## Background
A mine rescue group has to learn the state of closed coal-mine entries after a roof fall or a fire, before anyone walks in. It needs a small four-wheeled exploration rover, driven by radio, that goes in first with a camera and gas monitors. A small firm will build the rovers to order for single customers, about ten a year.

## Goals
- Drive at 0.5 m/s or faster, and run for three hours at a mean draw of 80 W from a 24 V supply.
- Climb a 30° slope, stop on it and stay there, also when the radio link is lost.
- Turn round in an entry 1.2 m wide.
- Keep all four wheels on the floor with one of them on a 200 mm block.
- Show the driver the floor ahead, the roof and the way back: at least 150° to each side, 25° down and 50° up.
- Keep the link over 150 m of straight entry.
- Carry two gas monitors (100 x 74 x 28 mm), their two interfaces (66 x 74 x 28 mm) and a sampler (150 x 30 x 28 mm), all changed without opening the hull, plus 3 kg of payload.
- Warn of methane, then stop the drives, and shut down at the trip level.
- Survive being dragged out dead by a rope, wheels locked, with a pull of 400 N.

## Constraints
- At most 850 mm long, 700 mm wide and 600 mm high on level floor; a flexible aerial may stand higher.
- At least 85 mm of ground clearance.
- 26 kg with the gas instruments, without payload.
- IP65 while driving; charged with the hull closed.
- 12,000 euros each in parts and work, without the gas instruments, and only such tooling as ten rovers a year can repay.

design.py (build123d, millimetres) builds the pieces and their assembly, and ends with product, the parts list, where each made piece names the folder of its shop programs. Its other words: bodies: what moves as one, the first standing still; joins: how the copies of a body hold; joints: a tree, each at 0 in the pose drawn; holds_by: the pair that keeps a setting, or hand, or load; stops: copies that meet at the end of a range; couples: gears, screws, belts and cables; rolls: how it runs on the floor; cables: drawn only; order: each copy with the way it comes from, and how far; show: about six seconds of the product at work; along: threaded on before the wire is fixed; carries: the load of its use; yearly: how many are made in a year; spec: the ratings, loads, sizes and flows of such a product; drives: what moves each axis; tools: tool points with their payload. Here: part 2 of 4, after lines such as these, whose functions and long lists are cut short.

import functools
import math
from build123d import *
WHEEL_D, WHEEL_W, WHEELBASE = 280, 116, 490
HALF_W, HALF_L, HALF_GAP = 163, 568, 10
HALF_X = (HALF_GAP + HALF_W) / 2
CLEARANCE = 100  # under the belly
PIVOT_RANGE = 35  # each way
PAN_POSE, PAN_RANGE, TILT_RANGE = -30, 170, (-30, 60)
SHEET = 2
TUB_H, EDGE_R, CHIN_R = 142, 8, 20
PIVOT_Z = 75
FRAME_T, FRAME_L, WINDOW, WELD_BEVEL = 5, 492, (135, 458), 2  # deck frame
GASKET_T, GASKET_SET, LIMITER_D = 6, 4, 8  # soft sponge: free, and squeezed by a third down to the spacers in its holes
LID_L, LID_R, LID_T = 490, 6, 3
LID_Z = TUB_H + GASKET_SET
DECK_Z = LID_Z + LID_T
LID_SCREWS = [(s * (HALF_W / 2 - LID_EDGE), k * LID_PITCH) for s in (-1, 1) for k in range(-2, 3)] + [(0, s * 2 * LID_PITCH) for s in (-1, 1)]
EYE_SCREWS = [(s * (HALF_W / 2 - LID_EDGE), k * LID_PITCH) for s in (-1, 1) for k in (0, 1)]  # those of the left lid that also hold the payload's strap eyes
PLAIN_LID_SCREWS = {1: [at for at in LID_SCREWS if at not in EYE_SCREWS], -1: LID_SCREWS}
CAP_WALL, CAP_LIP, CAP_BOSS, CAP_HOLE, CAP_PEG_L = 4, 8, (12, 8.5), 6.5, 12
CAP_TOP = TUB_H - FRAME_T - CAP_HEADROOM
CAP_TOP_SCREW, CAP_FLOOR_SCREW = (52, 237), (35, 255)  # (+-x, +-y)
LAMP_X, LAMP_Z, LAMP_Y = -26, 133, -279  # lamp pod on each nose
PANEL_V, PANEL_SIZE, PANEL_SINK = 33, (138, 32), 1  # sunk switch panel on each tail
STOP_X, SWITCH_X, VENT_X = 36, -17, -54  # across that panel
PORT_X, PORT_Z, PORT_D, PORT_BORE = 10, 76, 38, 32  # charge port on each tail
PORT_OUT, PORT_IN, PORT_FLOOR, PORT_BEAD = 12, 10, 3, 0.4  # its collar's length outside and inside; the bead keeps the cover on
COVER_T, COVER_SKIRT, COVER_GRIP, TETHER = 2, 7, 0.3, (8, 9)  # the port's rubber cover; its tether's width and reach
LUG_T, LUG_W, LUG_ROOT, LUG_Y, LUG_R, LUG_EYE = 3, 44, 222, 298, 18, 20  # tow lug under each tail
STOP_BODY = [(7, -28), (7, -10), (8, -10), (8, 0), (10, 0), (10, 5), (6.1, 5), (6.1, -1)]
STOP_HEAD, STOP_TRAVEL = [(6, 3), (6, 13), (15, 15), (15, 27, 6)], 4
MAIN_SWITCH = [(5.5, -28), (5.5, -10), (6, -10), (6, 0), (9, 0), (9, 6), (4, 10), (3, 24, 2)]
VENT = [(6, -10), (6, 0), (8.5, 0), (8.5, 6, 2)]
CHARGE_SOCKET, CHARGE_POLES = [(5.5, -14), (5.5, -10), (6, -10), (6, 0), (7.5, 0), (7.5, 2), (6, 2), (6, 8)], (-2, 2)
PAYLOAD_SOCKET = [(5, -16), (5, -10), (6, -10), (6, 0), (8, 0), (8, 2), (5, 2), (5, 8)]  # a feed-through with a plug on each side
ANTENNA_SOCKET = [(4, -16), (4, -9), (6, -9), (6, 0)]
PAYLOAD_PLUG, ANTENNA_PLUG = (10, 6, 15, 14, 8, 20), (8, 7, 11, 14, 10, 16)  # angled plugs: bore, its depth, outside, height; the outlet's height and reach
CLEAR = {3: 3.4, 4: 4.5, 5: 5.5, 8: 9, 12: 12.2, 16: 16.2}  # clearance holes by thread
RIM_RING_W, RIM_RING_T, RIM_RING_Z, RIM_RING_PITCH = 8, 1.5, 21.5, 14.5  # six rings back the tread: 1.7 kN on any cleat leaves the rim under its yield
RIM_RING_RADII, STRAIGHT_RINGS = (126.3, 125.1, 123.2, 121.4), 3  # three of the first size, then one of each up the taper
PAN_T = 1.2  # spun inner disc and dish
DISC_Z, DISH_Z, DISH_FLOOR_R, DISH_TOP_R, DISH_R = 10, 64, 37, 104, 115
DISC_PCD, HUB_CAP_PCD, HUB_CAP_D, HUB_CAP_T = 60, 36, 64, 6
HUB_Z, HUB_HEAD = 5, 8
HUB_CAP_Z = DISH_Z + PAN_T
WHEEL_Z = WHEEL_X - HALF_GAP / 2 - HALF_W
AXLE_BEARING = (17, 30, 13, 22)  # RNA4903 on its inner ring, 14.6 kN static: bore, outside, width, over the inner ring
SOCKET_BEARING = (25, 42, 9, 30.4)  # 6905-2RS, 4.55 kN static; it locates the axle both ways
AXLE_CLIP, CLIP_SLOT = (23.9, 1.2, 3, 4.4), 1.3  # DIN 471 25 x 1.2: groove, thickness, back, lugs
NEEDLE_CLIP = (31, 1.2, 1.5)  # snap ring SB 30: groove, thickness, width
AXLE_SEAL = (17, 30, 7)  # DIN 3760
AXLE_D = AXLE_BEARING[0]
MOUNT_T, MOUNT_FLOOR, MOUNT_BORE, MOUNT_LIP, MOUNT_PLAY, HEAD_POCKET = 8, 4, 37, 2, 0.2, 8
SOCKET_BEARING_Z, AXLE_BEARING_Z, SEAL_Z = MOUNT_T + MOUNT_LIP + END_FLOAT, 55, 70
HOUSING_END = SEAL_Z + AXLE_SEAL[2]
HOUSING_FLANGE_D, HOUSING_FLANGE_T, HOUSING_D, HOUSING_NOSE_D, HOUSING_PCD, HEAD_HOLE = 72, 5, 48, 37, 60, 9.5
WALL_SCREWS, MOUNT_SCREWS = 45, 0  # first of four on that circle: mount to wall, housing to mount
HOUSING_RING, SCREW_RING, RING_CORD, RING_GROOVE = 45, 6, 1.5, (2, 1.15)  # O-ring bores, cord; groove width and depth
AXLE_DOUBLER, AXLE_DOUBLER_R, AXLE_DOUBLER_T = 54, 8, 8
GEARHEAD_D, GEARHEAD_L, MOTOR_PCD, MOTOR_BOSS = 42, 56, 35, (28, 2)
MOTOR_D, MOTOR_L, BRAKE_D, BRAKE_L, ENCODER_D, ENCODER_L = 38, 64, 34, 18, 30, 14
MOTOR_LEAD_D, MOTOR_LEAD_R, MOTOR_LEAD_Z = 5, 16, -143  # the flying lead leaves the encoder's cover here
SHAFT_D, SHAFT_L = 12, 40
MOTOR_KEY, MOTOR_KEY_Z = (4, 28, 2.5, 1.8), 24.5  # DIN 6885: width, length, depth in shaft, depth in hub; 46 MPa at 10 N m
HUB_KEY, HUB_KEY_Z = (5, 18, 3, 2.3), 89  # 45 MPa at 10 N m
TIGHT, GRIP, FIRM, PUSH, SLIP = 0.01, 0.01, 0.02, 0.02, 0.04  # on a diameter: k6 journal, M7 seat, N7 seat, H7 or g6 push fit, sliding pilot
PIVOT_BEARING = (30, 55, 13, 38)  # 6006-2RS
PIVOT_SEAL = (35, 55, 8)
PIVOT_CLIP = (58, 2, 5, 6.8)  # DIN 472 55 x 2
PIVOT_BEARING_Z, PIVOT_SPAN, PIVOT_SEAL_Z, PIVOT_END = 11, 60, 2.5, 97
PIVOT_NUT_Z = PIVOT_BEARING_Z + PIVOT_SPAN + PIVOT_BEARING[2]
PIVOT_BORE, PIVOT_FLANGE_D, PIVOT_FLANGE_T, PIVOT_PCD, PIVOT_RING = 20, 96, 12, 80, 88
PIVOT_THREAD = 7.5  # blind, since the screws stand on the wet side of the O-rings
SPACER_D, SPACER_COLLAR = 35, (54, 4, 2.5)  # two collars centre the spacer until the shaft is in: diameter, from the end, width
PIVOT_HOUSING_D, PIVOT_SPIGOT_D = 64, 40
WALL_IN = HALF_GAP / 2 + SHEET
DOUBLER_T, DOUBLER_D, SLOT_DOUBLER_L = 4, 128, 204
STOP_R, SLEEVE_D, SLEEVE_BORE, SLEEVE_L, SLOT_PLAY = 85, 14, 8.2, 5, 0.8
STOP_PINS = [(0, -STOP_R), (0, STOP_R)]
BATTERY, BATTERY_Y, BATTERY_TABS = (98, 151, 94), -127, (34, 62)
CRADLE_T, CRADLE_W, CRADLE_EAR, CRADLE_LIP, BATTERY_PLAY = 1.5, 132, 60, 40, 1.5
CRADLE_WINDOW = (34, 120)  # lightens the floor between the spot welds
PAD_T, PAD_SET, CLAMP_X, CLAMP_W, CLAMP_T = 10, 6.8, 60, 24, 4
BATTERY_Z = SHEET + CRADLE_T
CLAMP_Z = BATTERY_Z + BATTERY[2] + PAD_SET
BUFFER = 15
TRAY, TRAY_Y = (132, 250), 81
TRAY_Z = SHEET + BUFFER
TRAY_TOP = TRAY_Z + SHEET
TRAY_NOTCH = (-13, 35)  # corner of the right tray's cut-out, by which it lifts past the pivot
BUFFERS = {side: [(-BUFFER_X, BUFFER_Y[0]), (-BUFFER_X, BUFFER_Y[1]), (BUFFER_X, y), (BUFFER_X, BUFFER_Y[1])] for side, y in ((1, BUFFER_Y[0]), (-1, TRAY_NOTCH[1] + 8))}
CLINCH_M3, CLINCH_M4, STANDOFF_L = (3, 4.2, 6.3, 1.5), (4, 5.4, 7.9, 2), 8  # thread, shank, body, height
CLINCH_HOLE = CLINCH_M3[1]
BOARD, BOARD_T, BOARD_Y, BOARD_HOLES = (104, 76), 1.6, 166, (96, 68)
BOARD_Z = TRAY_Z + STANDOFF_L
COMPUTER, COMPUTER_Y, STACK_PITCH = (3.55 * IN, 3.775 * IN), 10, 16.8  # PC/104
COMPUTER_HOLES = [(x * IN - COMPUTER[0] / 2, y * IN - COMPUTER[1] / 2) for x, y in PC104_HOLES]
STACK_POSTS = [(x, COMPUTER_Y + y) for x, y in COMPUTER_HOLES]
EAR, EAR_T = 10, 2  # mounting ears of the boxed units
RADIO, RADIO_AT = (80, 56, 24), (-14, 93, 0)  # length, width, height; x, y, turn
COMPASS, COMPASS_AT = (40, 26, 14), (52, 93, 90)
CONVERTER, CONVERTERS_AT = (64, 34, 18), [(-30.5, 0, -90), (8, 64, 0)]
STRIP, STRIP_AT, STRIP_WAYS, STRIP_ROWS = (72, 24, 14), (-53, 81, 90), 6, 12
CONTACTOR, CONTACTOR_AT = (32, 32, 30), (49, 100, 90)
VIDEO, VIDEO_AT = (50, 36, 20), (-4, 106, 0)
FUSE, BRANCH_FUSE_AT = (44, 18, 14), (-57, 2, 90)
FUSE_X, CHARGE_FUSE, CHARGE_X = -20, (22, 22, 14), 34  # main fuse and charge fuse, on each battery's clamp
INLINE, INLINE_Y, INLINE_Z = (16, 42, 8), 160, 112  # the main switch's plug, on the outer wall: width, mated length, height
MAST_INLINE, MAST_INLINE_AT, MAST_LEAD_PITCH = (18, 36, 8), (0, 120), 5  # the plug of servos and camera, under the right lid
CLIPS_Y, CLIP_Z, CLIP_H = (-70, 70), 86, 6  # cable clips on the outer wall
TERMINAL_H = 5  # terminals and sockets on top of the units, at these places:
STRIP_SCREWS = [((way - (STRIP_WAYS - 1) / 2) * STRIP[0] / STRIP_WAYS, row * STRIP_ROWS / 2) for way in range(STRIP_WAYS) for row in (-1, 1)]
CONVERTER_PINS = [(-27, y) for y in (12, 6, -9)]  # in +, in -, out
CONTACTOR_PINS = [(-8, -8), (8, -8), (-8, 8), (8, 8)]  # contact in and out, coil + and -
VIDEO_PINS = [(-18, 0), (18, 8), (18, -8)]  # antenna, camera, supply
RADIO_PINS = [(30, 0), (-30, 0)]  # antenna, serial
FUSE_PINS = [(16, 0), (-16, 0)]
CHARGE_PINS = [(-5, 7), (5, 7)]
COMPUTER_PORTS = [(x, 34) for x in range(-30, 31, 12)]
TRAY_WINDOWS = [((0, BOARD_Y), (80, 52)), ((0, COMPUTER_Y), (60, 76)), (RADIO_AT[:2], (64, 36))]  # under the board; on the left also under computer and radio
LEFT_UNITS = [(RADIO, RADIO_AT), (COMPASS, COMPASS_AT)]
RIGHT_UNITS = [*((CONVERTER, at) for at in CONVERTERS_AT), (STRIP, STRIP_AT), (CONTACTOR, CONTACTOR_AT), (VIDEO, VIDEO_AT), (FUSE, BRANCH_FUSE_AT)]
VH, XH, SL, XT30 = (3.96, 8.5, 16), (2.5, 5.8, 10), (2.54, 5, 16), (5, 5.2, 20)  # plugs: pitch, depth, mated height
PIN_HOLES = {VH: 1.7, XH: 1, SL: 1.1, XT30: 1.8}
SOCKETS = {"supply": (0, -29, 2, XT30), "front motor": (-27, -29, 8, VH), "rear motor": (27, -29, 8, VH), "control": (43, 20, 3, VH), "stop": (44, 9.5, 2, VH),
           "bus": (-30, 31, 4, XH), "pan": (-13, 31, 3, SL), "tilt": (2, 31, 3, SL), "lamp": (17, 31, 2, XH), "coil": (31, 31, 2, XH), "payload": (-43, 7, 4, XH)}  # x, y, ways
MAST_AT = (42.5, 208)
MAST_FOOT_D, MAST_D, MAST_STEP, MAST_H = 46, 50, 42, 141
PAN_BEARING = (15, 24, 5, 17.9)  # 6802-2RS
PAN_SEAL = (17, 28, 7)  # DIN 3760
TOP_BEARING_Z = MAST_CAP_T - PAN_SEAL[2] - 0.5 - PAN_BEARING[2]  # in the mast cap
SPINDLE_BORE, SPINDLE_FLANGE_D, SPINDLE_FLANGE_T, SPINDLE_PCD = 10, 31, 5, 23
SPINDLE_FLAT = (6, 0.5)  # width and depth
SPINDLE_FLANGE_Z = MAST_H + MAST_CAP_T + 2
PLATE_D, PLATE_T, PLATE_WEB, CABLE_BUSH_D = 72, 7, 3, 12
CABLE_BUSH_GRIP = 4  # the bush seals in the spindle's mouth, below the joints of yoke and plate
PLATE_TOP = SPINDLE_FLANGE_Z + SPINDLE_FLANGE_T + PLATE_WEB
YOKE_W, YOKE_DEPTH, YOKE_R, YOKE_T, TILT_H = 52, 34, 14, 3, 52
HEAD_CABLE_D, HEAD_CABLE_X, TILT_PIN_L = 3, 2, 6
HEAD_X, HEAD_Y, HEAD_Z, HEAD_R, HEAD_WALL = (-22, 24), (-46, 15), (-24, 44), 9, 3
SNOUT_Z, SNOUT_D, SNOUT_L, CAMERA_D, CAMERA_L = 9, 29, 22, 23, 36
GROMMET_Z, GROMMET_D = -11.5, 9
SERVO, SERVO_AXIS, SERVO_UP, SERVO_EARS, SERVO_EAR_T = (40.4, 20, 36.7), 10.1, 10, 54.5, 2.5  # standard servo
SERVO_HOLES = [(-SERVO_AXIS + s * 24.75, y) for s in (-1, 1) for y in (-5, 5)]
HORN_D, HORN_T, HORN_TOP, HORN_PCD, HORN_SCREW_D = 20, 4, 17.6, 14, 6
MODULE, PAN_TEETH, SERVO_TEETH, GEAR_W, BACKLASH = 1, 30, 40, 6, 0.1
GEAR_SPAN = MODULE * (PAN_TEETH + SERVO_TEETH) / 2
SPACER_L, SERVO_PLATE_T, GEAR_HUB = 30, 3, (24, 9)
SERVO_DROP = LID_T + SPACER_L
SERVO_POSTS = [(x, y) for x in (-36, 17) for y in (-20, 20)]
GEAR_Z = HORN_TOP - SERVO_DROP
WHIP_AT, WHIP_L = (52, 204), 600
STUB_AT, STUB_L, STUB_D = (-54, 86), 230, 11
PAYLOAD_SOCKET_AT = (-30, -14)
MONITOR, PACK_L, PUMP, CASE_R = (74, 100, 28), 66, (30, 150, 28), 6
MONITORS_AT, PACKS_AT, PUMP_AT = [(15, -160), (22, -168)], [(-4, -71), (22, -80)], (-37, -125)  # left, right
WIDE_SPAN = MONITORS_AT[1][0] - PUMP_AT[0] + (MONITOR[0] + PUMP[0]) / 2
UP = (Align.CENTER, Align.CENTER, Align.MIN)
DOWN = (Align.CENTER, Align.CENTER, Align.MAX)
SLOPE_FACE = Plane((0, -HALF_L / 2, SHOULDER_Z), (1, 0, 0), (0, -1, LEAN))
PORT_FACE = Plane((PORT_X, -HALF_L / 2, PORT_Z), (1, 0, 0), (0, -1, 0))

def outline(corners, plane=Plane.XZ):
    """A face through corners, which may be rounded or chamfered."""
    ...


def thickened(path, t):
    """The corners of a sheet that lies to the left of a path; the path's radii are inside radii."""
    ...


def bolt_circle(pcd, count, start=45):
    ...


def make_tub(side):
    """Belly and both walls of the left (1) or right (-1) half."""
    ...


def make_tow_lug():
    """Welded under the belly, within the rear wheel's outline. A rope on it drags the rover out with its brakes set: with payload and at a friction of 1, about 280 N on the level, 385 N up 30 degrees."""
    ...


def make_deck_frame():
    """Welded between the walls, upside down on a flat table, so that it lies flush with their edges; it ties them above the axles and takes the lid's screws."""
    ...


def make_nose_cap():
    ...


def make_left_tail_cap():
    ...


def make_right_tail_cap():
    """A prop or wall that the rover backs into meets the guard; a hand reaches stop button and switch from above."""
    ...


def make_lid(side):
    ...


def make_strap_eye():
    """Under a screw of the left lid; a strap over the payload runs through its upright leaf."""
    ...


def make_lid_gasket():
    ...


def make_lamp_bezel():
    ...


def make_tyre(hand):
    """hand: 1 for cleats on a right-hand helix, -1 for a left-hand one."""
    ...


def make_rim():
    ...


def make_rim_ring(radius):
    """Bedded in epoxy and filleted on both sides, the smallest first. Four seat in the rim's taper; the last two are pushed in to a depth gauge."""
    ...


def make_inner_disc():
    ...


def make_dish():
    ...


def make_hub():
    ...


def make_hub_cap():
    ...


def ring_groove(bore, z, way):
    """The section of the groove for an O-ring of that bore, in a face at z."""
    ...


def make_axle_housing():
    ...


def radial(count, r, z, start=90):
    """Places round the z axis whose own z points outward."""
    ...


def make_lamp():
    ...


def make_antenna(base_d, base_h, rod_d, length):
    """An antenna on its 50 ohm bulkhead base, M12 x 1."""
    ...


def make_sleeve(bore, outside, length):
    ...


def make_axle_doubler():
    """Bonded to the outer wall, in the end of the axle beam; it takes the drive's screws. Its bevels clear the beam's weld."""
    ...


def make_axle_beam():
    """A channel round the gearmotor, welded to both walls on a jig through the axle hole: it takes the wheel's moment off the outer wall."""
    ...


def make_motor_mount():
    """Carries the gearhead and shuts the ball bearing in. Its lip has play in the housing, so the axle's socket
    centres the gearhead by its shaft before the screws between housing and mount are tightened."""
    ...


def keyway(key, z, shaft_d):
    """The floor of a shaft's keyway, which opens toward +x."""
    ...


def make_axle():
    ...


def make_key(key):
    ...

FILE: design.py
def make_gearhead():
    with BuildPart() as box:
        Cylinder(GEARHEAD_D / 2, GEARHEAD_L, align=DOWN)
        chamfer(box.edges().filter_by(GeomType.CIRCLE), 0.8)
        Cylinder(MOTOR_BOSS[0] / 2, MOTOR_BOSS[1], align=UP)
        with Locations(*bolt_circle(MOTOR_PCD, 4)):
            Hole(2, 8)  # M4
        Hole(SHAFT_D / 2 + 0.05, 8)
    return box.part


def make_motor():
    with BuildPart() as motor:
        with Locations((0, 0, -GEARHEAD_L)):
            Cylinder(MOTOR_D / 2, MOTOR_L, align=DOWN)
        fillet(motor.edges().sort_by(Axis.Z)[0], 1)
    return motor.part


def make_motor_brake():
    """Spring-applied brake on the motor's rear shaft, with the encoder behind it."""
    with BuildPart() as brake:
        with Locations((0, 0, -GEARHEAD_L - MOTOR_L)):
            Cylinder(BRAKE_D / 2, BRAKE_L, align=DOWN)
            Cylinder(ENCODER_D / 2, BRAKE_L + ENCODER_L, align=DOWN)
        fillet(brake.edges().sort_by(Axis.Z)[0], 1)
        with Locations(*radial(1, MOTOR_LEAD_R, MOTOR_LEAD_Z, 0)):
            Cylinder(MOTOR_LEAD_D / 2 + 1.5, 3, align=DOWN)  # grommet of the eight-core lead for motor, encoder and brake
    return brake.part


def make_gearhead_shaft():
    r = (SHAFT_D - PUSH) / 2
    with BuildPart() as shaft:
        revolve(outline([(0, -8), (r, -8), (r, SHAFT_L, -0.5), (0, SHAFT_L)]), Axis.Z)
        extrude(keyway(MOTOR_KEY, MOTOR_KEY_Z, SHAFT_D), SHAFT_D, mode=Mode.SUBTRACT)
    return shaft.part


# ---- Body pivot
def pivot_shaft_section():
    """The journal is g6: it slides through both inner rings by hand, and the locknut clamps them."""
    bore, spigot, flange, land = PIVOT_BORE / 2, PIVOT_SPIGOT_D / 2, PIVOT_FLANGE_D / 2, PIVOT_SEAL[0] / 2
    back, journal = -WALL_IN - PIVOT_FLANGE_T, (PIVOT_BEARING[0] - PUSH) / 2
    return [(bore, back, -1.5), (flange, back, -0.5), (flange, -WALL_IN, -0.5), (spigot, -WALL_IN), (spigot, -1, -0.5), (land, -1, 1),
            (land, PIVOT_BEARING_Z, -0.8), (journal, PIVOT_BEARING_Z), (journal, PIVOT_NUT_Z - 1), (journal - 1.2, PIVOT_NUT_Z - 1),
            (journal - 1.2, PIVOT_NUT_Z + 2), (journal, PIVOT_NUT_Z + 2), (journal, PIVOT_END, -1.2), (bore, PIVOT_END, -1.5)]  # ends in M30 x 1.5


def pivot_housing_section():
    seat, groove, outside, flange = (PIVOT_BEARING[1] - GRIP) / 2, PIVOT_CLIP[0] / 2, PIVOT_HOUSING_D / 2, PIVOT_FLANGE_D / 2
    back, end, slot = WALL_IN + PIVOT_FLANGE_T, PIVOT_NUT_Z + 1, PIVOT_CLIP[1] + 0.15
    near, far = PIVOT_BEARING_Z + PIVOT_BEARING[2] + PIVOT_CLIP[1], PIVOT_BEARING_Z + PIVOT_SPAN - PIVOT_CLIP[1]
    return [(seat, 1.5, -0.8), (outside, 1.5, -0.5), (outside, WALL_IN), (flange, WALL_IN, -0.5), (flange, back, -0.5), (outside, back, 2), (outside, end, -0.5), (seat, end, -0.5),
            (seat, far + slot), (groove, far + slot), (groove, far), (seat, far), (seat, near), (groove, near), (groove, near - slot), (seat, near - slot)]


def make_pivot_shaft():
    with BuildPart() as shaft:
        revolve(outline(pivot_shaft_section()), Axis.Z)
        revolve(ring_groove(PIVOT_RING, -WALL_IN, -1), Axis.Z, mode=Mode.SUBTRACT)
        with Locations((0, 0, -WALL_IN)), Locations(*bolt_circle(PIVOT_PCD, 6, 0)):
            Hole(2.5, PIVOT_THREAD)  # M5, blind
    return shaft.part


def make_pivot_housing():
    with BuildPart() as housing:
        revolve(outline(pivot_housing_section()), Axis.Z)
        revolve(ring_groove(PIVOT_RING, WALL_IN, 1), Axis.Z, mode=Mode.SUBTRACT)
        with Locations((0, 0, WALL_IN)), Locations(*bolt_circle(PIVOT_PCD, 6, 0)):
            Hole(2.5, PIVOT_THREAD)  # M5, blind
    return housing.part


def pivot_spacer_section():
    bore, outside, length = PIVOT_BEARING[0] / 2 + 0.1, SPACER_D / 2, PIVOT_SPAN - PIVOT_BEARING[2]
    collar, near, far = SPACER_COLLAR[0] / 2, SPACER_COLLAR[1], sum(SPACER_COLLAR[1:])
    half = [(bore, 0, -0.8), (outside, 0, -0.3), (outside, near), (collar, near, -0.5), (collar, far), (outside, far)]
    return half + [(c[0], length - c[1], *c[2:]) for c in half[::-1]]


def make_pivot_spacer():
    with BuildPart() as spacer:
        revolve(outline(pivot_spacer_section()), Axis.Z)
    return spacer.part


def make_doubler(side):
    """Bonded to an inner wall, in the gap. The left one carries the two stop pins, the right one has their slots."""
    sweep = PIVOT_RANGE - math.degrees(SLOT_PLAY / STOP_R)
    with BuildPart() as plate:
        with BuildSketch():
            if side > 0:
                Circle(DOUBLER_D / 2)
                SlotCenterPoint((0, 0), STOP_PINS[0], 2 * SLEEVE_D)
                with Locations(*STOP_PINS):
                    Circle(CLEAR[5] / 2, mode=Mode.SUBTRACT)
            else:
                RectangleRounded(DOUBLER_D, SLOT_DOUBLER_L, 30)
                for middle in (-90, 90):
                    with BuildLine(mode=Mode.PRIVATE):
                        track = CenterArc((0, 0), STOP_R, middle - sweep, 2 * sweep)
                    SlotArc(track, SLEEVE_D + 2 * SLOT_PLAY, mode=Mode.SUBTRACT)
            Circle((PIVOT_SPIGOT_D if side > 0 else PIVOT_HOUSING_D) / 2 + 0.15, mode=Mode.SUBTRACT)
        extrude(amount=DOUBLER_T)
        with Locations((0, 0, DOUBLER_T)), Locations(*bolt_circle(PIVOT_PCD, 6, 0)):
            CounterSinkHole(CLEAR[5] / 2, 5.6, counter_sink_angle=90)
    return plate.part


def make_stop_sleeve():
    return make_sleeve(SLEEVE_BORE, SLEEVE_D, SLEEVE_L)  # stretched over the head of an M5 cap screw


# ---- Battery cradle and electronics trays
def cradle_paths():
    """Across the cradle, over its ears; and along it, over its lips."""
    x, y, top = BATTERY[0] / 2 + BATTERY_PLAY + CRADLE_T, BATTERY[1] / 2 + BATTERY_PLAY + CRADLE_T, CLAMP_Z - SHEET - CRADLE_T
    across = [(x, 0, CRADLE_T), (x, top, CRADLE_T), (CRADLE_W / 2, top)]
    along = [(y, 0, CRADLE_T), (y, CRADLE_LIP)]
    return [[(-c[0], *c[1:]) for c in half[::-1]] + half for half in (across, along)]


def make_battery_cradle():
    across, along = cradle_paths()
    with BuildPart() as cradle:
        extrude(outline(thickened(across, CRADLE_T)), CRADLE_EAR / 2, both=True)
        extrude(outline(thickened(along, CRADLE_T), Plane.YZ), CRADLE_EAR / 2, both=True)
        with GridLocations(2 * CLAMP_X, 0, 2, 1):
            Hole(CLINCH_M4[1] / 2)
        Box(*CRADLE_WINDOW, 3 * CRADLE_T, mode=Mode.SUBTRACT)
    return cradle.part


def ear_holes(size):
    return [(s * (size[0] + EAR) / 2, 0) for s in (-1, 1)]


def on_tray(at):
    return Pos(*at[:2], TRAY_TOP) * Rot(0, 0, at[2])


def clamp_holes():
    return [(at + x, y) for size, at in ((FUSE, FUSE_X), (CHARGE_FUSE, CHARGE_X)) for x, y in ear_holes(size)]


def make_battery_clamp():
    with BuildPart() as bar:
        with BuildSketch():
            RectangleRounded(CRADLE_W + 2, CLAMP_W, 3)
            with GridLocations(2 * CLAMP_X, 0, 2, 1):
                Circle(CLEAR[4] / 2, mode=Mode.SUBTRACT)
            with Locations(*clamp_holes()):
                Circle(1.5, mode=Mode.SUBTRACT)  # M3
        extrude(amount=CLAMP_T)
    return bar.part


def make_battery_pad():
    with BuildPart() as pad:
        with BuildSketch():
            RectangleRounded(BATTERY[0] - 4, CLAMP_W, 2)
        extrude(amount=PAD_T)
    return pad.part


def corners_of(size, y):
    return [(sx * size[0] / 2, y + sy * size[1] / 2) for sx in (-1, 1) for sy in (-1, 1)]


def tray_standoffs(side):
    return corners_of(BOARD_HOLES, BOARD_Y) + (STACK_POSTS if side > 0 else [])


def tray_nuts(side):
    return [tuple((on_tray(at) * Pos(*hole)).position)[:2] for size, at in (LEFT_UNITS if side > 0 else RIGHT_UNITS) for hole in ear_holes(size)]


def make_tray(side):
    with BuildPart() as tray:
        with BuildSketch():
            with Locations((0, TRAY_Y)):
                RectangleRounded(*TRAY, 6)
            if side < 0:
                with Locations(TRAY_NOTCH):
                    RectangleRounded(*TRAY, 3, align=(Align.MIN, Align.MAX), mode=Mode.SUBTRACT)
            for at, size in TRAY_WINDOWS if side > 0 else TRAY_WINDOWS[:1]:
                with Locations(at):
                    RectangleRounded(*size, 8, mode=Mode.SUBTRACT)
            with Locations(*BUFFERS[side]):
                Circle(CLEAR[4] / 2, mode=Mode.SUBTRACT)
            with Locations(*tray_standoffs(side), *tray_nuts(side)):
                Circle(CLINCH_HOLE / 2, mode=Mode.SUBTRACT)
        extrude(amount=SHEET)
    return tray.part


def make_drive_board():
    with BuildPart() as board:
        with BuildSketch():
            Rectangle(*BOARD)
            with GridLocations(*BOARD_HOLES, 2, 2):
                Circle(1.6, mode=Mode.SUBTRACT)
            for x, y, ways, series in SOCKETS.values():
                with Locations((x, y)), GridLocations(series[0], 0, ways, 1):
                    Circle(PIN_HOLES[series] / 2, mode=Mode.SUBTRACT)
        extrude(amount=BOARD_T)
    return board.part


# ---- Pan drive, under the right lid
def spindle_section():
    bore, journal, collar, flange = SPINDLE_BORE / 2, (PAN_BEARING[0] - SLIP / 2) / 2, PAN_SEAL[0] / 2, SPINDLE_FLANGE_D / 2
    foot, seat, top = GEAR_Z - GEAR_HUB[1] - 1, MAST_H + TOP_BEARING_Z + PAN_BEARING[2], SPINDLE_FLANGE_Z + SPINDLE_FLANGE_T
    return [(bore, foot, -0.5), (journal, foot, -0.5), (journal, seat), (collar, seat, -0.3), (collar, SPINDLE_FLANGE_Z),
            (flange, SPINDLE_FLANGE_Z, -0.3), (flange, top, -0.5), (CABLE_BUSH_D / 2, top, -0.5), (CABLE_BUSH_D / 2, SPINDLE_FLANGE_Z), (bore, SPINDLE_FLANGE_Z, -0.5)]


def make_pan_spindle():
    with BuildPart() as spindle:
        revolve(outline(spindle_section()), Axis.Z)
        with Locations(*bolt_circle(SPINDLE_PCD, 4)):
            Hole(1.5)  # M3
        with Locations((PAN_BEARING[0] / 2, 0, GEAR_Z - GEAR_HUB[1] / 2)):
            Box(2 * SPINDLE_FLAT[1], PAN_BEARING[0], SPINDLE_FLAT[0], mode=Mode.SUBTRACT)  # flat for the set screw
    return spindle.part


def gear_outline(teeth):
    """Involute spur teeth, 20 degrees, the first on +x."""
    pitch, pressure = MODULE * teeth / 2, math.radians(20)
    base, root, tip = pitch * math.cos(pressure), pitch - 1.25 * MODULE, pitch + MODULE

    def flank(r, side, k):
        roll = math.acos(min(base / r, 1))
        half = (math.pi * MODULE / 2 - BACKLASH) / (2 * pitch) + math.tan(pressure) - pressure - math.tan(roll) + roll
        return r * math.cos(math.tau * k / teeth + side * half), r * math.sin(math.tau * k / teeth + side * half)

    with BuildSketch() as gear:
        with BuildLine():
            for k in range(teeth):
                for side in (-1, 1):
                    ThreePointArc(*[flank(r, side, k) for r in (root, pitch, tip)])
                Line(flank(tip, -1, k), flank(tip, 1, k))
                Line(flank(root, 1, k), flank(root, -1, k + 1))
        make_face()
    return gear.sketch


def pan_gear_section():
    bore, hub, tip, boss, top = PAN_BEARING[0] / 2, GEAR_HUB[0] / 2, MODULE * (PAN_TEETH / 2 + 1), PAN_BEARING[3] / 2 - 0.1, -LID_T - GEAR_Z
    return [(bore, -GEAR_HUB[1], -0.3), (hub, -GEAR_HUB[1], -0.5), (hub, 0), (tip, 0), (tip, GEAR_W), (boss, GEAR_W), (boss, top), (bore, top, -0.3)]


def make_pan_gear():
    with BuildPart() as gear:
        revolve(outline(pan_gear_section()), Axis.Z)
        with BuildSketch():
            Circle(MODULE * PAN_TEETH)
            add(gear_outline(PAN_TEETH), mode=Mode.SUBTRACT)
        extrude(amount=GEAR_W, mode=Mode.SUBTRACT)
        with Locations(*radial(1, GEAR_HUB[0] / 2, -GEAR_HUB[1] / 2, 0)):
            Hole(2, 6)  # M4
    return gear.part


def make_servo_gear():
    with BuildPart() as gear:
        extrude(gear_outline(SERVO_TEETH), GEAR_W, dir=(0, 0, 1))
        Hole(HORN_SCREW_D / 2)
        with Locations(*bolt_circle(HORN_PCD, 4)):
            Hole(CLEAR[3] / 2)
    return gear.part


def make_servo_plate():
    (x0, y0), (x1, y1) = SERVO_POSTS[0], SERVO_POSTS[-1]
    with BuildPart() as plate:
        with BuildSketch():
            with Locations(((x0 + x1) / 2, 0)):
                RectangleRounded(x1 - x0 + 10, y1 - y0 + 9, 4)
            with Locations((-SERVO_AXIS, 0)):
                Rectangle(SERVO[0] + 0.5, SERVO[1] + 0.5, mode=Mode.SUBTRACT)
            with Locations(*SERVO_POSTS):
                Circle(CLEAR[3] / 2, mode=Mode.SUBTRACT)
            with Locations(*SERVO_HOLES):
                Circle(1.5, mode=Mode.SUBTRACT)  # M3
        extrude(amount=SERVO_PLATE_T)
    return plate.part


# ---- Bought units inside
def make_servo_case():
    with BuildPart() as case:
        with Locations((-SERVO_AXIS, 0, SERVO_UP)):
            Box(*SERVO, align=DOWN)
        fillet(case.edges().filter_by(Axis.Z), 1.5)
        with BuildSketch():
            with Locations((-SERVO_AXIS, 0)):
                RectangleRounded(SERVO_EARS, SERVO[1] - 1, 1.5)
            with Locations(*SERVO_HOLES):
                Circle(1.6, mode=Mode.SUBTRACT)
        extrude(amount=SERVO_EAR_T)
        with Locations((0, 0, SERVO_UP)):
            Cylinder(6.5, 1.6, align=UP)
            Hole(3, 4)
    return case.part


def make_servo_horn():
    """The output spline with its round metal horn."""
    with BuildPart() as horn:
        revolve(outline([(0, SERVO_UP - 4), (2.95, SERVO_UP - 4), (2.95, HORN_TOP - HORN_T), (HORN_D / 2, HORN_TOP - HORN_T), (HORN_D / 2, HORN_TOP), (0, HORN_TOP)]), Axis.Z)
        with Locations(*bolt_circle(HORN_PCD, 4)):
            Hole(1.5)  # M3
    return horn.part


def make_battery():
    with BuildPart() as battery:
        Box(*BATTERY, align=UP)
        fillet(battery.edges().filter_by(Axis.Z), 3)
        with Locations((0, BATTERY_TABS[1], BATTERY[2])), GridLocations(2 * BATTERY_TABS[0], 0, 2, 1):
            Box(8, 5, 6, align=UP)  # 6.3 tabs in insulated receptacles
    return battery.part


def make_boxed_unit(size, terminals, terminal_d, fins=0):
    """An electronic unit in a case with two mounting ears; its terminals stand on top."""
    length, width, height = size
    with BuildPart() as unit:
        Box(*size, align=UP)
        fillet(unit.edges().filter_by(Axis.Z), 2)
        with BuildSketch():
            RectangleRounded(length + 2 * EAR, 14, 3)
            with Locations(*ear_holes(size)):
                Circle(CLEAR[3] / 2, mode=Mode.SUBTRACT)
        extrude(amount=EAR_T)
        with Locations((0, 0, height)):
            if fins:
                with GridLocations(5, 0, fins, 1):
                    Box(3, width, 8, mode=Mode.SUBTRACT)
            with Locations(*terminals):
                Cylinder(terminal_d / 2, TERMINAL_H, align=UP)
    return unit.part


def make_computer():
    """PC/104 stack: processor card below, serial card above."""
    with BuildPart() as stack:
        with Locations((0, 0, 0), (0, 0, STACK_PITCH)):
            Box(*COMPUTER, BOARD_T, align=UP)
            with Locations((8, -12, BOARD_T), (-18, -12, BOARD_T)):
                Box(20, 20, 3, align=UP)
        with Locations((0, 8 - COMPUTER[1] / 2, BOARD_T)):
            Box(72, 10, STACK_PITCH - BOARD_T, align=UP)  # bus connector
        with Locations((0, 0, STACK_PITCH + BOARD_T)), Locations(*COMPUTER_PORTS):
            Box(9, 6, TERMINAL_H, align=UP)
        with Locations(*COMPUTER_HOLES):
            Cylinder(3, STACK_PITCH, align=UP)
            Hole(1.6)
    return stack.part


def make_plug(ways, series):
    """A keyed wire-to-board header with its latched plug."""
    pitch, depth, height = series
    with BuildPart() as plug:
        Box(ways * pitch + 1, depth, height, align=UP)
        with Locations((0, depth / 2, height / 2)):
            Box(pitch, 2, height / 2, align=UP)
    return plug.part


def make_charge_socket():
    """Its two female contacts lie sunk in a keyed insert."""
    with BuildPart() as socket:
        add(make_panel_fitting(CHARGE_SOCKET, CHARGE_POLES))
        r, face = CHARGE_SOCKET[-1]
        with Locations(*[(x, 0, face) for x in CHARGE_POLES]):
            Hole(0.6, 6)
        with Locations((0, r, face)):
            Box(2, 2, 10, mode=Mode.SUBTRACT)
    return socket.part


def make_port_cover():
    """A rubber cap that is stretched over the port's bead. Its tether, which is also its grip, ends in a ring round the collar."""
    r, mouth, top, (width, reach) = PORT_D / 2 - COVER_GRIP, PORT_OUT - COVER_SKIRT, PORT_OUT + COVER_T, TETHER
    with BuildPart() as cover:
        revolve(outline([(0, PORT_OUT), (r, PORT_OUT), (r, mouth, -0.5), (r + COVER_T, mouth), (r + COVER_T, top, 1), (0, top)]), Axis.Z)
        revolve(outline([(r, 0.5), (r + COVER_T, 0.5), (r + COVER_T, 3), (r, 3)]), Axis.Z)
        loop = [(-r - 1, PORT_OUT), (-r - reach, PORT_OUT, 3), (-r - reach, 1, 3), (-r - 1, 1)]
        extrude(outline(thickened(loop, 1.5), Plane.YZ), width / 2, both=True)
    return cover.part


def make_inline_connector(size):
    """A keyed pair of plugs, mated, on an adhesive base."""
    with BuildPart() as connector:
        Box(size[0] + 4, size[1] / 2, EAR_T, align=UP)
        with Locations((0, 0, EAR_T)):
            Box(*size, align=UP)
    return connector.part


def make_panel_fitting(section, tags=()):
    """A round fitting that goes through a panel, whose face is z = 0; tags: its solder tags behind."""
    with BuildPart() as fitting:
        revolve(outline([(0, section[0][1]), *section, (0, section[-1][1])]), Axis.Z)
        for x in tags:
            with Locations((x, 0, section[0][1])):
                Box(0.8, 4, TERMINAL_H, align=DOWN)
    return fitting.part


def make_angled_plug(bore, depth, outside, height, outlet, reach):
    with BuildPart() as plug:
        Cylinder(outside / 2, height, align=UP)
        fillet(plug.edges().sort_by(Axis.Z)[-1], 1)
        with Locations(Plane((0, 0, outlet), z_dir=(1, 0, 0))):
            Cylinder(outside / 4, reach, align=UP)
        Hole(bore / 2, depth)
    return plug.part


def make_camera():
    with BuildPart() as camera:
        revolve(outline([(0, 2), (8, 2), (10, 0), (CAMERA_D / 2, 0, -0.5), (CAMERA_D / 2, CAMERA_L, -0.5), (0, CAMERA_L)]), Axis.Z)
    return camera.part


def make_grommet():
    r, lip = GROMMET_D / 2, 1
    with BuildPart() as grommet:
        revolve(outline([(3.2, -lip), (r + lip, -lip), (r + lip, 0), (r, 0), (r, HEAD_WALL), (r + lip, HEAD_WALL), (r + lip, HEAD_WALL + lip), (3.2, HEAD_WALL + lip)]), Axis.Z)
    return grommet.part


def make_buffer():
    with BuildPart() as buffer:
        Cylinder(BUFFER / 2, BUFFER, align=UP)
        with Locations((0, 0, 0), (0, 0, BUFFER)):
            Hole(2, 5)  # M4
    return buffer.part


# ---- Standard parts
def make_screw(head, d, length):
    """head: "button" (ISO 7380), "cap" (ISO 4762), "countersunk" (ISO 10642) or "set" (ISO 4026)."""
    r = d / 2
    top, key, deep, corners = {
        "button": (0.55 * d, 0.6 * d, 0.3 * d, [(r, 0), (0.95 * d, 0), (0.95 * d, 0.08 * d), (0.86 * d, 0.22 * d), (0.39 * d, 0.55 * d)]),
        "cap": (d, 0.8 * d, 0.55 * d, [(r, 0), (0.75 * d + 0.5, 0), (0.75 * d + 0.5, d, -0.08 * d)]),
        "countersunk": (0, 0.6 * d, 0.44 * d, [(r, -0.62 * d), (1.12 * d, 0)]),
        "set": (0, 0.5 * d, 0.5 * d, [(r, 0)])}[head]
    with BuildPart() as screw:
        revolve(outline([(0, -length), (r, -length, -0.12 * d), *corners, (0, top)]), Axis.Z)
        with BuildSketch(Plane.XY.offset(top)):
            RegularPolygon(key / 2, 6, major_radius=False)
        extrude(amount=-deep, mode=Mode.SUBTRACT)
    return screw.part


def make_tapping_screw():
    with BuildPart() as screw:
        revolve(outline([(0, -9.5), (0.3, -9.5), (1.45, -7.2), (1.45, 0), (2.75, 0), (2.75, 1.4), (1.8, 2.4), (0, 2.4)]), Axis.Z)
        with Locations((0, 0, 2.4)), PolarLocations(0, 2, angular_range=180):
            Box(2.8, 0.6, 2.6, mode=Mode.SUBTRACT)
    return screw.part


def make_wheel_bolt():
    with BuildPart() as bolt:
        with BuildSketch():
            RegularPolygon(6.5, 6, major_radius=False)
        extrude(amount=5.3)
        Cylinder(4, 20, align=DOWN)
    return bolt.part


def make_nut(d, flats, height, collar=0):
    with BuildPart() as nut:
        with BuildSketch():
            RegularPolygon(flats / 2, 6, major_radius=False)
        extrude(amount=height)
        if collar:
            Cylinder(0.45 * flats, height + collar, align=UP)
        Hole(d / 2)
    return nut.part


def make_pivot_nut():
    with BuildPart() as nut:
        revolve(outline([(15, 0), (18.5, 0), (22, 2), (22, 8), (19, 10.7), (15, 10.7)]), Axis.Z)
        with PolarLocations(22, 4):
            Box(4, 5, 24, mode=Mode.SUBTRACT)
    return nut.part


def make_clinch_nut(d, shank, body, height):
    with BuildPart() as nut:
        Cylinder(body / 2, height, align=UP)
        Cylinder(shank / 2, 0.9, align=DOWN)
        Hole(d / 2)
    return nut.part


def make_insert(d, length):
    with BuildPart() as insert:
        Cylinder((d + 1) / 2, length, align=DOWN)
        Hole(d / 2)
    return insert.part


def make_inner_ring(bearing):
    return make_sleeve(bearing[0], bearing[3], bearing[2])


def make_outer_ring(bearing):
    _, outside, width, inside = bearing
    with BuildPart() as ring:
        revolve(outline([(inside / 2 + 0.05, 0), (outside / 2, 0, -0.3), (outside / 2, width, -0.3), (inside / 2 + 0.05, width)]), Axis.Z)
    return ring.part


def make_lip_seal(seal):
    """DIN 3760 A; the air side is z = 0."""
    r, room, w = seal[0] / 2, (seal[1] - seal[0]) / 2, seal[2]
    ring = [(0.93, 0), (1, 0.1), (1, 0.9), (0.93, 1), (0.76, 1), (0.72, 0.95), (0.72, 0.28)]
    lip = [(0.3, 0.28), (0.25, 0.42), (0.36, 0.6), (0.36, 0.88), (0.23, 0.95), (0, 0.72), (0.2, 0.28), (0.22, 0)]
    with BuildPart() as part:
        revolve(outline([(r + a * room, b * w) for a, b in ring] + [(r + a * w, b * w) for a, b in lip]), Axis.Z)
    return part.part


def make_circlip(clip):
    """DIN 472, sprung into its groove."""
    r, thickness, back, lug = clip[0] / 2, *clip[1:]
    with BuildPart() as ring:
        with BuildSketch():
            Circle(r)
            with Locations((0, -0.2 * back)):
                Circle(r - 0.8 * back, mode=Mode.SUBTRACT)
            with PolarLocations(r - lug / 2 - 0.2, 2, -110, 80):
                Circle(lug / 2)
                Circle(1.2, mode=Mode.SUBTRACT)
            Rectangle(0.35 * r, 2 * r, align=(Align.CENTER, Align.MAX), mode=Mode.SUBTRACT)
        extrude(amount=thickness)
    return ring.part


def make_shaft_circlip(clip):
    """DIN 471, sprung into its groove."""
    r, thickness, back, lug = clip[0] / 2, *clip[1:]
    with BuildPart() as ring:
        with BuildSketch():
            with Locations((0, 0.2 * back)):
                Circle(r + 0.8 * back)
            with PolarLocations(r + lug / 2 - 0.2, 2, -106, 64):
                Circle(lug / 2)
                Circle(1, mode=Mode.SUBTRACT)
            Circle(r, mode=Mode.SUBTRACT)
            Rectangle(0.35 * r, 2 * r, align=(Align.CENTER, Align.MAX), mode=Mode.SUBTRACT)
        extrude(amount=thickness)
    return ring.part


def make_snap_ring(groove, thickness, width):
    with BuildPart() as ring:
        add(make_sleeve(groove - 2 * width, groove, thickness))
        with Locations((0, -groove / 2)):
            Box(5, 4 * width, thickness, align=UP, mode=Mode.SUBTRACT)
    return ring.part


def make_o_ring(bore, cord):
    with BuildPart() as ring:
        Torus((bore + cord) / 2, cord / 2)
    return ring.part


def make_flanged_bush(bore, outside, length):
    with BuildPart() as bush:
        Cylinder(outside / 2, length, align=DOWN)
        Cylinder(outside / 2 + 1.5, 1, align=UP)
        Hole(bore / 2)
    return bush.part


def make_cable_seal():
    with BuildPart() as seal:
        Cylinder(CABLE_BUSH_D / 2 + 0.5, YOKE_T + PLATE_WEB + CABLE_BUSH_GRIP, align=DOWN)
        Cylinder(CABLE_BUSH_D / 2 + 1.5, 1, align=UP)
        with GridLocations(2 * HEAD_CABLE_X, 0, 2, 1):
            Hole(HEAD_CABLE_D / 2)
    return seal.part


def make_cable_clip():
    with BuildPart() as clip:
        Box(19, 19, 2, align=UP)
        with BuildSketch(Plane.XZ), Locations((0, CLIP_H)):
            SlotOverall(18, 9)
            SlotOverall(15, 6, mode=Mode.SUBTRACT)
        extrude(amount=3, both=True)
    return clip.part


def make_tilt_pin():
    with BuildPart() as pin:
        revolve(outline([(0, -4), (1.5, -4, -0.3), (1.5, 0), (1.98, 0), (1.98, TILT_PIN_L), (3.5, TILT_PIN_L), (3.5, TILT_PIN_L + 3, -0.3), (0, TILT_PIN_L + 3)]), Axis.Z)
        with BuildSketch(Plane.XY.offset(TILT_PIN_L + 3)):
            RegularPolygon(1, 6, major_radius=False)
        extrude(amount=-2, mode=Mode.SUBTRACT)
    return pin.part


# ---- Places. Halves are counted left, right; wheels left front, left rear, right front, right rear
SIDES = (1, -1)
FLIP = Rot(180, 0, 0)
LEFT, RIGHT = HALVES = [Pos(s * HALF_X, 0, CLEARANCE) for s in SIDES]
DECKS = [half * Pos(0, 0, DECK_Z) for half in HALVES]
ENDS = [half * Rot(0, 0, turn) for half in HALVES for turn in (0, 180)]
PANELS = [end * Location(SLOPE_FACE) * Pos(0, PANEL_V, -PANEL_SINK) for end in ENDS[1::2]]
PORTS = [end * Location(PORT_FACE) for end in ENDS[1::2]]
BEHIND_PANEL, UNDER_LID = Pos(0, 0, PANEL_SINK - CAP_WALL) * FLIP, Pos(0, 0, -LID_T) * FLIP
LAMPS = [half * Pos(LAMP_X, LAMP_Y, LAMP_Z) * Rot(90, 0, 0) for half in HALVES]
DRIVES = [Location(Plane((s * (HALF_X + HALF_W / 2), y, WHEEL_D / 2), (0, 0, 1), (s, 0, 0))) for s in SIDES for y in (-WHEELBASE / 2, WHEELBASE / 2)]
BEAMS = [Location(Plane(drive.position, (0, drive.position.Y, 0), (drive.position.X, 0, 0))) for drive in DRIVES]
CLIPS = [half * Location(Plane((s * (HALF_W / 2 - SHEET), y, CLIP_Z), (0, 0, 1), (-s, 0, 0))) for s, half in zip(SIDES, HALVES) for y in CLIPS_Y]

SWITCH_PLUG = RIGHT * Location(Plane((SHEET - HALF_W / 2, INLINE_Y, INLINE_Z), (0, 0, -1), (1, 0, 0)))
MAST_PLUG = DECKS[1] * Pos(*MAST_INLINE_AT) * UNDER_LID
DECK_PLUGS = [deck * Pos(*PAYLOAD_SOCKET_AT, PAYLOAD_SOCKET[-2][1]) for deck in DECKS]
LID_PLUGS = [deck * Pos(*PAYLOAD_SOCKET_AT, PAYLOAD_SOCKET[1][1]) * Rot(0, 0, 90) * FLIP for deck in DECKS]
ANTENNA_PLUGS = [deck * Pos(*at, ANTENNA_SOCKET[1][1]) * Rot(0, 0, -90) * FLIP for deck, at in zip(DECKS, (WHIP_AT, STUB_AT))]
RIM_RINGS = [Pos(0, 0, RIM_RING_Z + k * RIM_RING_PITCH) for k in range(STRAIGHT_RINGS + len(RIM_RING_RADII) - 1)]
WHEELS = [drive * Pos(0, 0, WHEEL_Z) for drive in DRIVES]
PIVOT = Pos(0, 0, CLEARANCE + PIVOT_Z) * Rot(0, -90, 0)
DOUBLERS = [Pos(s * HALF_GAP / 2, 0, CLEARANCE + PIVOT_Z) * Rot(0, -90 * s, 0) for s in SIDES]
BATTERIES = [half * Pos(0, BATTERY_Y, 0) for half in HALVES]
MAST = DECKS[1] * Pos(*MAST_AT)
PAN = MAST * Rot(0, 0, PAN_POSE)
YOKE = PAN * Pos(0, 0, PLATE_TOP)
HEAD = YOKE * Pos(0, 0, TILT_H)
IDLE_SIDE = HEAD * Rot(0, -90, 0)
PAN_SERVO = MAST * Pos(0, -GEAR_SPAN, -SERVO_DROP) * Rot(0, 0, 90)
PAN_HORN = PAN_SERVO * Rot(0, 0, 180 / SERVO_TEETH)
PIVOT_BEARINGS = [Pos(0, 0, PIVOT_BEARING_Z), Pos(0, 0, PIVOT_BEARING_Z + PIVOT_SPAN)]
PAN_BEARINGS = [Pos(0, 0, -LID_T), Pos(0, 0, MAST_H + TOP_BEARING_Z)]
WIDE_X = MONITORS_AT[1][0] + (MONITOR[0] - WIDE_SPAN) / 2


def spots(points, z, turn=Rot(0, 0, 0)):
    return [Pos(*point, z) * turn for point in points]


def copies(piece, frames, places=(Pos(0, 0, 0),)):
    """The piece at each place in each frame."""
    return [frame * place * piece for frame in frames for place in places]


def key_place(key, z, shaft_d):
    return Location(Plane((shaft_d / 2 - key[2], 0, z), (0, 0, 1), (1, 0, 0)))


def on_board(*sockets):
    return [Pos(SOCKETS[name][0], BOARD_Y + SOCKETS[name][1], BOARD_Z + BOARD_T) for name in sockets]


def cap_screws(at):
    return [(-at[0], -at[1]), (at[0], -at[1])]


if __name__ == "__main__":
    m3x6, m3x8, m3x10, m4x6, m4x8, m4x10 = (make_screw("button", *size) for size in ((3, 6), (3, 8), (3, 10), (4, 6), (4, 8), (4, 10)))
    tapping_screw, nut_m12, nut_m16 = make_tapping_screw(), make_nut(12, 15, 2.5), make_nut(16, 19, 2.5)
    clinch_m4, housing_ring = make_clinch_nut(*CLINCH_M4), make_o_ring(HOUSING_RING, RING_CORD)
    clinch_m3, standoff, buffer = make_clinch_nut(*CLINCH_M3), make_sleeve(3, CLINCH_HOLE, STANDOFF_L), make_buffer()
    assembly = Compound(children=[
        LEFT * make_tub(1),  # Left tub-1
        RIGHT * make_tub(-1),  # Right tub-1
        *copies(make_deck_frame(), HALVES, [Pos(0, 0, TUB_H - FRAME_T)]),  # Deck frame
        *copies(make_tow_lug(), HALVES, [Pos(0, 0, -LUG_T)]),  # Tow lug
        *copies(make_nose_cap(), HALVES),  # Nose cap
        ENDS[1] * make_left_tail_cap(),  # Left tail cap-1
        ENDS[3] * make_right_tail_cap(),  # Right tail cap-1
        *copies(make_insert(4, 6), ENDS, spots(cap_screws(CAP_TOP_SCREW), CAP_TOP) + spots(cap_screws(CAP_FLOOR_SCREW), SHEET, FLIP)),  # Cap insert
        *copies(make_screw("set", 4, CAP_PEG_L), ENDS, spots(cap_screws(CAP_TOP_SCREW), CAP_TOP - CAP_HOLE + CAP_PEG_L)),  # Cap top screw
        *copies(m4x8, ENDS, spots(cap_screws(CAP_FLOOR_SCREW), 0, FLIP)),  # Cap floor screw
        *copies(make_lid_gasket(), HALVES, [Pos(0, 0, TUB_H)]),  # Lid gasket
        LEFT * Pos(0, 0, LID_Z) * make_lid(1),  # Left lid-1
        RIGHT * Pos(0, 0, LID_Z) * make_lid(-1),  # Right lid-1
        *copies(make_sleeve(4.3, LIMITER_D, GASKET_SET), HALVES, spots(LID_SCREWS, TUB_H)),  # Gasket limiter
        *copies(make_screw("button", 4, 12), [Pos(0, 0, 0)], [deck * place for s, deck in zip(SIDES, DECKS) for place in spots(PLAIN_LID_SCREWS[s], 0)]),  # Lid screw
        *copies(make_strap_eye(), DECKS[:1], [Pos(*at, 0) * Rot(0, 0, 180 if at[0] > 0 else 0) for at in EYE_SCREWS]),  # Strap eye
        *copies(make_screw("button", 4, 16), DECKS[:1], spots(EYE_SCREWS, SHEET)),  # Eye screw
        *copies(make_lamp(), LAMPS),  # Headlamp
        *copies(make_lamp_bezel(), LAMPS),  # Lamp bezel

        *copies(make_axle_beam(), BEAMS),  # Axle beam
        *copies(make_axle_doubler(), BEAMS, [Pos(0, 0, -SHEET - AXLE_DOUBLER_T)]),  # Axle doubler
        *copies(make_axle_housing(), DRIVES),  # Axle housing
        *copies(housing_ring, DRIVES, [Pos(0, 0, z + RING_GROOVE[1] / 2) for z in (0, MOUNT_T)]),  # Housing O-ring
        *copies(make_o_ring(SCREW_RING, RING_CORD), DRIVES, spots(bolt_circle(HOUSING_PCD, 4, WALL_SCREWS), RING_GROOVE[1] / 2)),  # Small O-ring
        *copies(make_screw("cap", 5, 20), DRIVES, spots(bolt_circle(HOUSING_PCD, 4, WALL_SCREWS), MOUNT_T)),  # Housing screw
        *copies(make_screw("cap", 5, 12), DRIVES, spots(bolt_circle(HOUSING_PCD, 4, MOUNT_SCREWS), MOUNT_T + HOUSING_FLANGE_T)),  # Mount screw
        *copies(make_lip_seal(AXLE_SEAL), DRIVES, [Pos(0, 0, HOUSING_END) * FLIP]),  # Axle seal
        *copies(make_outer_ring(AXLE_BEARING), DRIVES, [Pos(0, 0, AXLE_BEARING_Z)]),  # Needle bearing
        *copies(make_snap_ring(*NEEDLE_CLIP), DRIVES, [Pos(0, 0, AXLE_BEARING_Z - NEEDLE_CLIP[1])]),  # Snap ring
        *copies(make_inner_ring(AXLE_BEARING), DRIVES, [Pos(0, 0, AXLE_BEARING_Z)]),  # Needle race
        *copies(make_outer_ring(SOCKET_BEARING), DRIVES, [Pos(0, 0, SOCKET_BEARING_Z)]),  # Socket bearing outer
        *copies(make_inner_ring(SOCKET_BEARING), DRIVES, [Pos(0, 0, SOCKET_BEARING_Z)]),  # Socket bearing inner
        *copies(make_shaft_circlip(AXLE_CLIP), DRIVES, [Pos(0, 0, SOCKET_BEARING_Z - AXLE_CLIP[1])]),  # Axle circlip
        *copies(make_axle(), DRIVES),  # Axle
        *copies(make_motor_mount(), DRIVES),  # Motor mount
        *copies(make_gearhead(), DRIVES),  # Gearhead
        *copies(make_motor(), DRIVES),  # Wheel motor
        *copies(make_motor_brake(), DRIVES),  # Motor brake
        *copies(make_gearhead_shaft(), DRIVES),  # Gearhead shaft
        *copies(make_key(MOTOR_KEY), DRIVES, [key_place(MOTOR_KEY, MOTOR_KEY_Z, SHAFT_D)]),  # Gearhead key
        *copies(m4x10, DRIVES, spots(bolt_circle(MOTOR_PCD, 4), MOUNT_FLOOR)),  # Gearhead screw
        *copies(make_key(HUB_KEY), DRIVES, [key_place(HUB_KEY, HUB_KEY_Z, AXLE_D)]),  # Hub key

        *copies(make_hub(), WHEELS),  # Hub
        *copies(make_inner_disc(), WHEELS),  # Inner disc
        *copies(clinch_m4, WHEELS, spots(bolt_circle(DISC_PCD, 4), DISC_Z + PAN_T)),  # Disc nut
        *copies(m4x10, WHEELS, spots(bolt_circle(DISC_PCD, 4), HUB_Z, FLIP)),  # Disc screw
        *copies(make_rim(), WHEELS),  # Rim
        *copies(make_rim_ring(RIM_RING_RADII[0]), WHEELS, RIM_RINGS[:STRAIGHT_RINGS]),  # Rim ring
        *copies(make_rim_ring(RIM_RING_RADII[-3]), WHEELS, [RIM_RINGS[-3]]),  # Large taper ring
        *copies(make_rim_ring(RIM_RING_RADII[-2]), WHEELS, [RIM_RINGS[-2]]),  # Middle taper ring
        *copies(make_rim_ring(RIM_RING_RADII[-1]), WHEELS, [RIM_RINGS[-1]]),  # Small taper ring
        *copies(make_dish(), WHEELS),  # Dish
        *copies(make_hub_cap(), WHEELS, [Pos(0, 0, HUB_CAP_Z)]),  # Hub cap
        *copies(make_screw("button", 4, 16), WHEELS, spots(bolt_circle(HUB_CAP_PCD, 4), HUB_CAP_Z + HUB_CAP_T)),  # Hub cap screw
        *copies(make_tyre(-1), WHEELS[::3]),  # Left-hand tyre
        *copies(make_tyre(1), WHEELS[1:3]),  # Right-hand tyre
        *copies(make_sleeve(8.4, 16, 1.6), WHEELS, [Pos(0, 0, HUB_CAP_Z + HUB_CAP_T)]),  # Wheel washer
        *copies(make_wheel_bolt(), WHEELS, [Pos(0, 0, HUB_CAP_Z + HUB_CAP_T + 1.6)]),  # Wheel bolt

        PIVOT * make_pivot_shaft(),  # Pivot shaft-1
        PIVOT * make_pivot_housing(),  # Pivot housing-1
        *copies(make_o_ring(PIVOT_RING, RING_CORD), [PIVOT], [Pos(0, 0, -s * (WALL_IN + RING_GROOVE[1] / 2)) for s in SIDES]),  # Pivot O-ring
        DOUBLERS[0] * make_doubler(1),  # Pin doubler-1
        DOUBLERS[1] * make_doubler(-1),  # Slot doubler-1
        *copies(make_screw("countersunk", 5, 12), DOUBLERS, spots(bolt_circle(PIVOT_PCD, 6, 0), DOUBLER_T)),  # Pivot screw
        PIVOT * Pos(0, 0, PIVOT_SEAL_Z) * make_lip_seal(PIVOT_SEAL),  # Pivot seal-1
        *copies(make_outer_ring(PIVOT_BEARING), [PIVOT], PIVOT_BEARINGS),  # Pivot bearing outer
        *copies(make_inner_ring(PIVOT_BEARING), [PIVOT], PIVOT_BEARINGS),  # Pivot bearing inner
        *copies(make_circlip(PIVOT_CLIP), [PIVOT], [PIVOT_BEARINGS[0] * Pos(0, 0, PIVOT_BEARING[2]), PIVOT_BEARINGS[1] * Pos(0, 0, -PIVOT_CLIP[1])]),  # Pivot circlip
        PIVOT * Pos(0, 0, PIVOT_BEARING_Z + PIVOT_BEARING[2]) * make_pivot_spacer(),  # Pivot spacer-1
        PIVOT * Pos(0, 0, PIVOT_NUT_Z) * make_pivot_nut(),  # Pivot locknut-1
        *copies(make_flanged_bush(16, PIVOT_BORE + 0.6, 8), [PIVOT], [Pos(0, 0, -WALL_IN - PIVOT_FLANGE_T) * FLIP, Pos(0, 0, PIVOT_END)]),  # Pivot grommet
        *copies(make_screw("cap", 5, 16), DOUBLERS[:1], spots(STOP_PINS, DOUBLER_T)),  # Stop pin
        *copies(make_stop_sleeve(), DOUBLERS[:1], spots(STOP_PINS, DOUBLER_T)),  # Stop sleeve
        *copies(make_nut(5, 8, 4.7, 1.5), DOUBLERS[:1], spots(STOP_PINS, -SHEET, FLIP)),  # Stop nut

        *copies(make_battery_cradle(), BATTERIES, [Pos(0, 0, SHEET)]),  # Battery cradle
        *copies(clinch_m4, BATTERIES, spots([(-CLAMP_X, 0), (CLAMP_X, 0)], CLAMP_Z - CRADLE_T, FLIP)),  # Cradle nut
        *copies(make_battery_pad(), BATTERIES, [Pos(0, 0, CLAMP_Z - PAD_T)]),  # Foam pad
        *copies(make_battery(), BATTERIES, [Pos(0, 0, BATTERY_Z)]),  # Battery
        *copies(make_battery_clamp(), BATTERIES, [Pos(0, 0, CLAMP_Z)]),  # Battery clamp
        *copies(m4x8, BATTERIES, spots([(-CLAMP_X, 0), (CLAMP_X, 0)], CLAMP_Z + CLAMP_T)),  # Clamp screw
        *copies(make_boxed_unit(FUSE, FUSE_PINS, 7), BATTERIES, [Pos(FUSE_X, 0, CLAMP_Z + CLAMP_T)]),  # Fuse holder
        *copies(make_boxed_unit(CHARGE_FUSE, CHARGE_PINS, 6), BATTERIES, [Pos(CHARGE_X, 0, CLAMP_Z + CLAMP_T)]),  # Charge fuse holder
        *copies(m3x6, BATTERIES, spots(clamp_holes(), CLAMP_Z + CLAMP_T + EAR_T)),  # Holder screw

        *[half * place * buffer for s, half in zip(SIDES, HALVES) for place in spots(BUFFERS[s], SHEET)],  # Tray buffer
        *[half * place * m4x6 for s, half in zip(SIDES, HALVES) for place in spots(BUFFERS[s], 0, FLIP)],  # Buffer screw
        LEFT * Pos(0, 0, TRAY_Z) * make_tray(1),  # Left tray-1
        RIGHT * Pos(0, 0, TRAY_Z) * make_tray(-1),  # Right tray-1
        *[half * place * m4x6 for s, half in zip(SIDES, HALVES) for place in spots(BUFFERS[s], TRAY_TOP)],  # Tray screw
        *[half * place * standoff for s, half in zip(SIDES, HALVES) for place in spots(tray_standoffs(s), TRAY_Z)],  # Tray standoff
        *[half * place * clinch_m3 for s, half in zip(SIDES, HALVES) for place in spots(tray_nuts(s), TRAY_Z, FLIP)],  # Tray nut
        *[half * place * m3x6 for s, half in zip(SIDES, HALVES) for place in spots(tray_nuts(s), TRAY_TOP + EAR_T)],  # Unit screw
        *copies(make_drive_board(), HALVES, [Pos(0, BOARD_Y, BOARD_Z)]),  # Drive board
        *copies(m3x6, HALVES, spots(corners_of(BOARD_HOLES, BOARD_Y), BOARD_Z + BOARD_T)),  # Board screw
        *copies(make_plug(2, XT30), HALVES, on_board("supply")),  # Supply connector
        *copies(make_plug(8, VH), HALVES, on_board("front motor", "rear motor")),  # Drive connector
        *copies(make_plug(3, VH), HALVES, on_board("control")),  # Control connector
        *copies(make_plug(2, VH), HALVES, on_board("stop")),  # Stop connector
        *copies(make_plug(4, XH), HALVES, on_board("bus", "payload")),  # Bus connector
        *copies(make_plug(3, SL), HALVES, on_board("pan", "tilt")),  # Head connector
        *copies(make_plug(2, XH), HALVES, on_board("lamp", "coil")),  # Output connector
        LEFT * Pos(0, COMPUTER_Y, BOARD_Z) * make_computer(),  # Computer-1
        *copies(make_screw("cap", 3, 25), [LEFT], spots(STACK_POSTS, BOARD_Z + STACK_PITCH + BOARD_T)),  # Stack screw
        LEFT * on_tray(RADIO_AT) * make_boxed_unit(RADIO, RADIO_PINS, 8),  # Data radio-1
        LEFT * on_tray(COMPASS_AT) * make_boxed_unit(COMPASS, [(0, 0)], 8),  # Compass-1
        RIGHT * on_tray(CONVERTERS_AT[0]) * make_boxed_unit(CONVERTER, CONVERTER_PINS, 5, 9),  # Logic converter-1
        RIGHT * on_tray(CONVERTERS_AT[1]) * make_boxed_unit(CONVERTER, CONVERTER_PINS, 5, 9),  # Video converter-1
        RIGHT * on_tray(STRIP_AT) * make_boxed_unit(STRIP, STRIP_SCREWS, 8),  # Terminal strip-1
        RIGHT * on_tray(CONTACTOR_AT) * make_boxed_unit(CONTACTOR, CONTACTOR_PINS, 7),  # Contactor-1
        RIGHT * on_tray(VIDEO_AT) * make_boxed_unit(VIDEO, VIDEO_PINS, 7, 5),  # Video transmitter-1
        RIGHT * on_tray(BRANCH_FUSE_AT) * make_boxed_unit(FUSE, FUSE_PINS, 7),  # Branch fuse holder-1
        SWITCH_PLUG * make_inline_connector(INLINE),  # Switch connector-1
        MAST_PLUG * make_inline_connector(MAST_INLINE),  # Mast connector-1
        *copies(make_cable_clip(), CLIPS),  # Cable clip

        PANELS[1] * Pos(STOP_X, 0) * make_panel_fitting(STOP_BODY, (-3, 3)),  # Stop button body-1
        PANELS[1] * Pos(STOP_X, 0) * make_panel_fitting(STOP_HEAD),  # Stop button head-1
        PANELS[1] * Pos(SWITCH_X, 0) * make_panel_fitting(MAIN_SWITCH, (-3, 3)),  # Main switch-1
        *copies(make_panel_fitting(VENT), PANELS, [Pos(VENT_X, 0)]),  # Vent
        PANELS[1] * Pos(STOP_X, 0) * BEHIND_PANEL * nut_m16,  # Large panel nut-1
        *copies(nut_m12, [PANELS[0] * Pos(VENT_X, 0), PANELS[1] * Pos(VENT_X, 0), PANELS[1] * Pos(SWITCH_X, 0)], [BEHIND_PANEL]),  # Panel nut
        *copies(make_charge_socket(), PORTS),  # Charge socket
        *copies(nut_m12, PORTS, [Pos(0, 0, -PORT_FLOOR) * FLIP]),  # Port nut
        *copies(make_port_cover(), PORTS),  # Port cover
        DECKS[0] * Pos(*WHIP_AT) * make_antenna(16, 28, 4, WHIP_L),  # Whip antenna-1
        DECKS[1] * Pos(*STUB_AT) * make_antenna(15, 30, STUB_D, STUB_L),  # Video antenna-1
        *copies(nut_m12, [DECKS[0] * Pos(*WHIP_AT), DECKS[1] * Pos(*STUB_AT)], [UNDER_LID]),  # Antenna nut
        *copies(make_angled_plug(*ANTENNA_PLUG), ANTENNA_PLUGS),  # Antenna plug
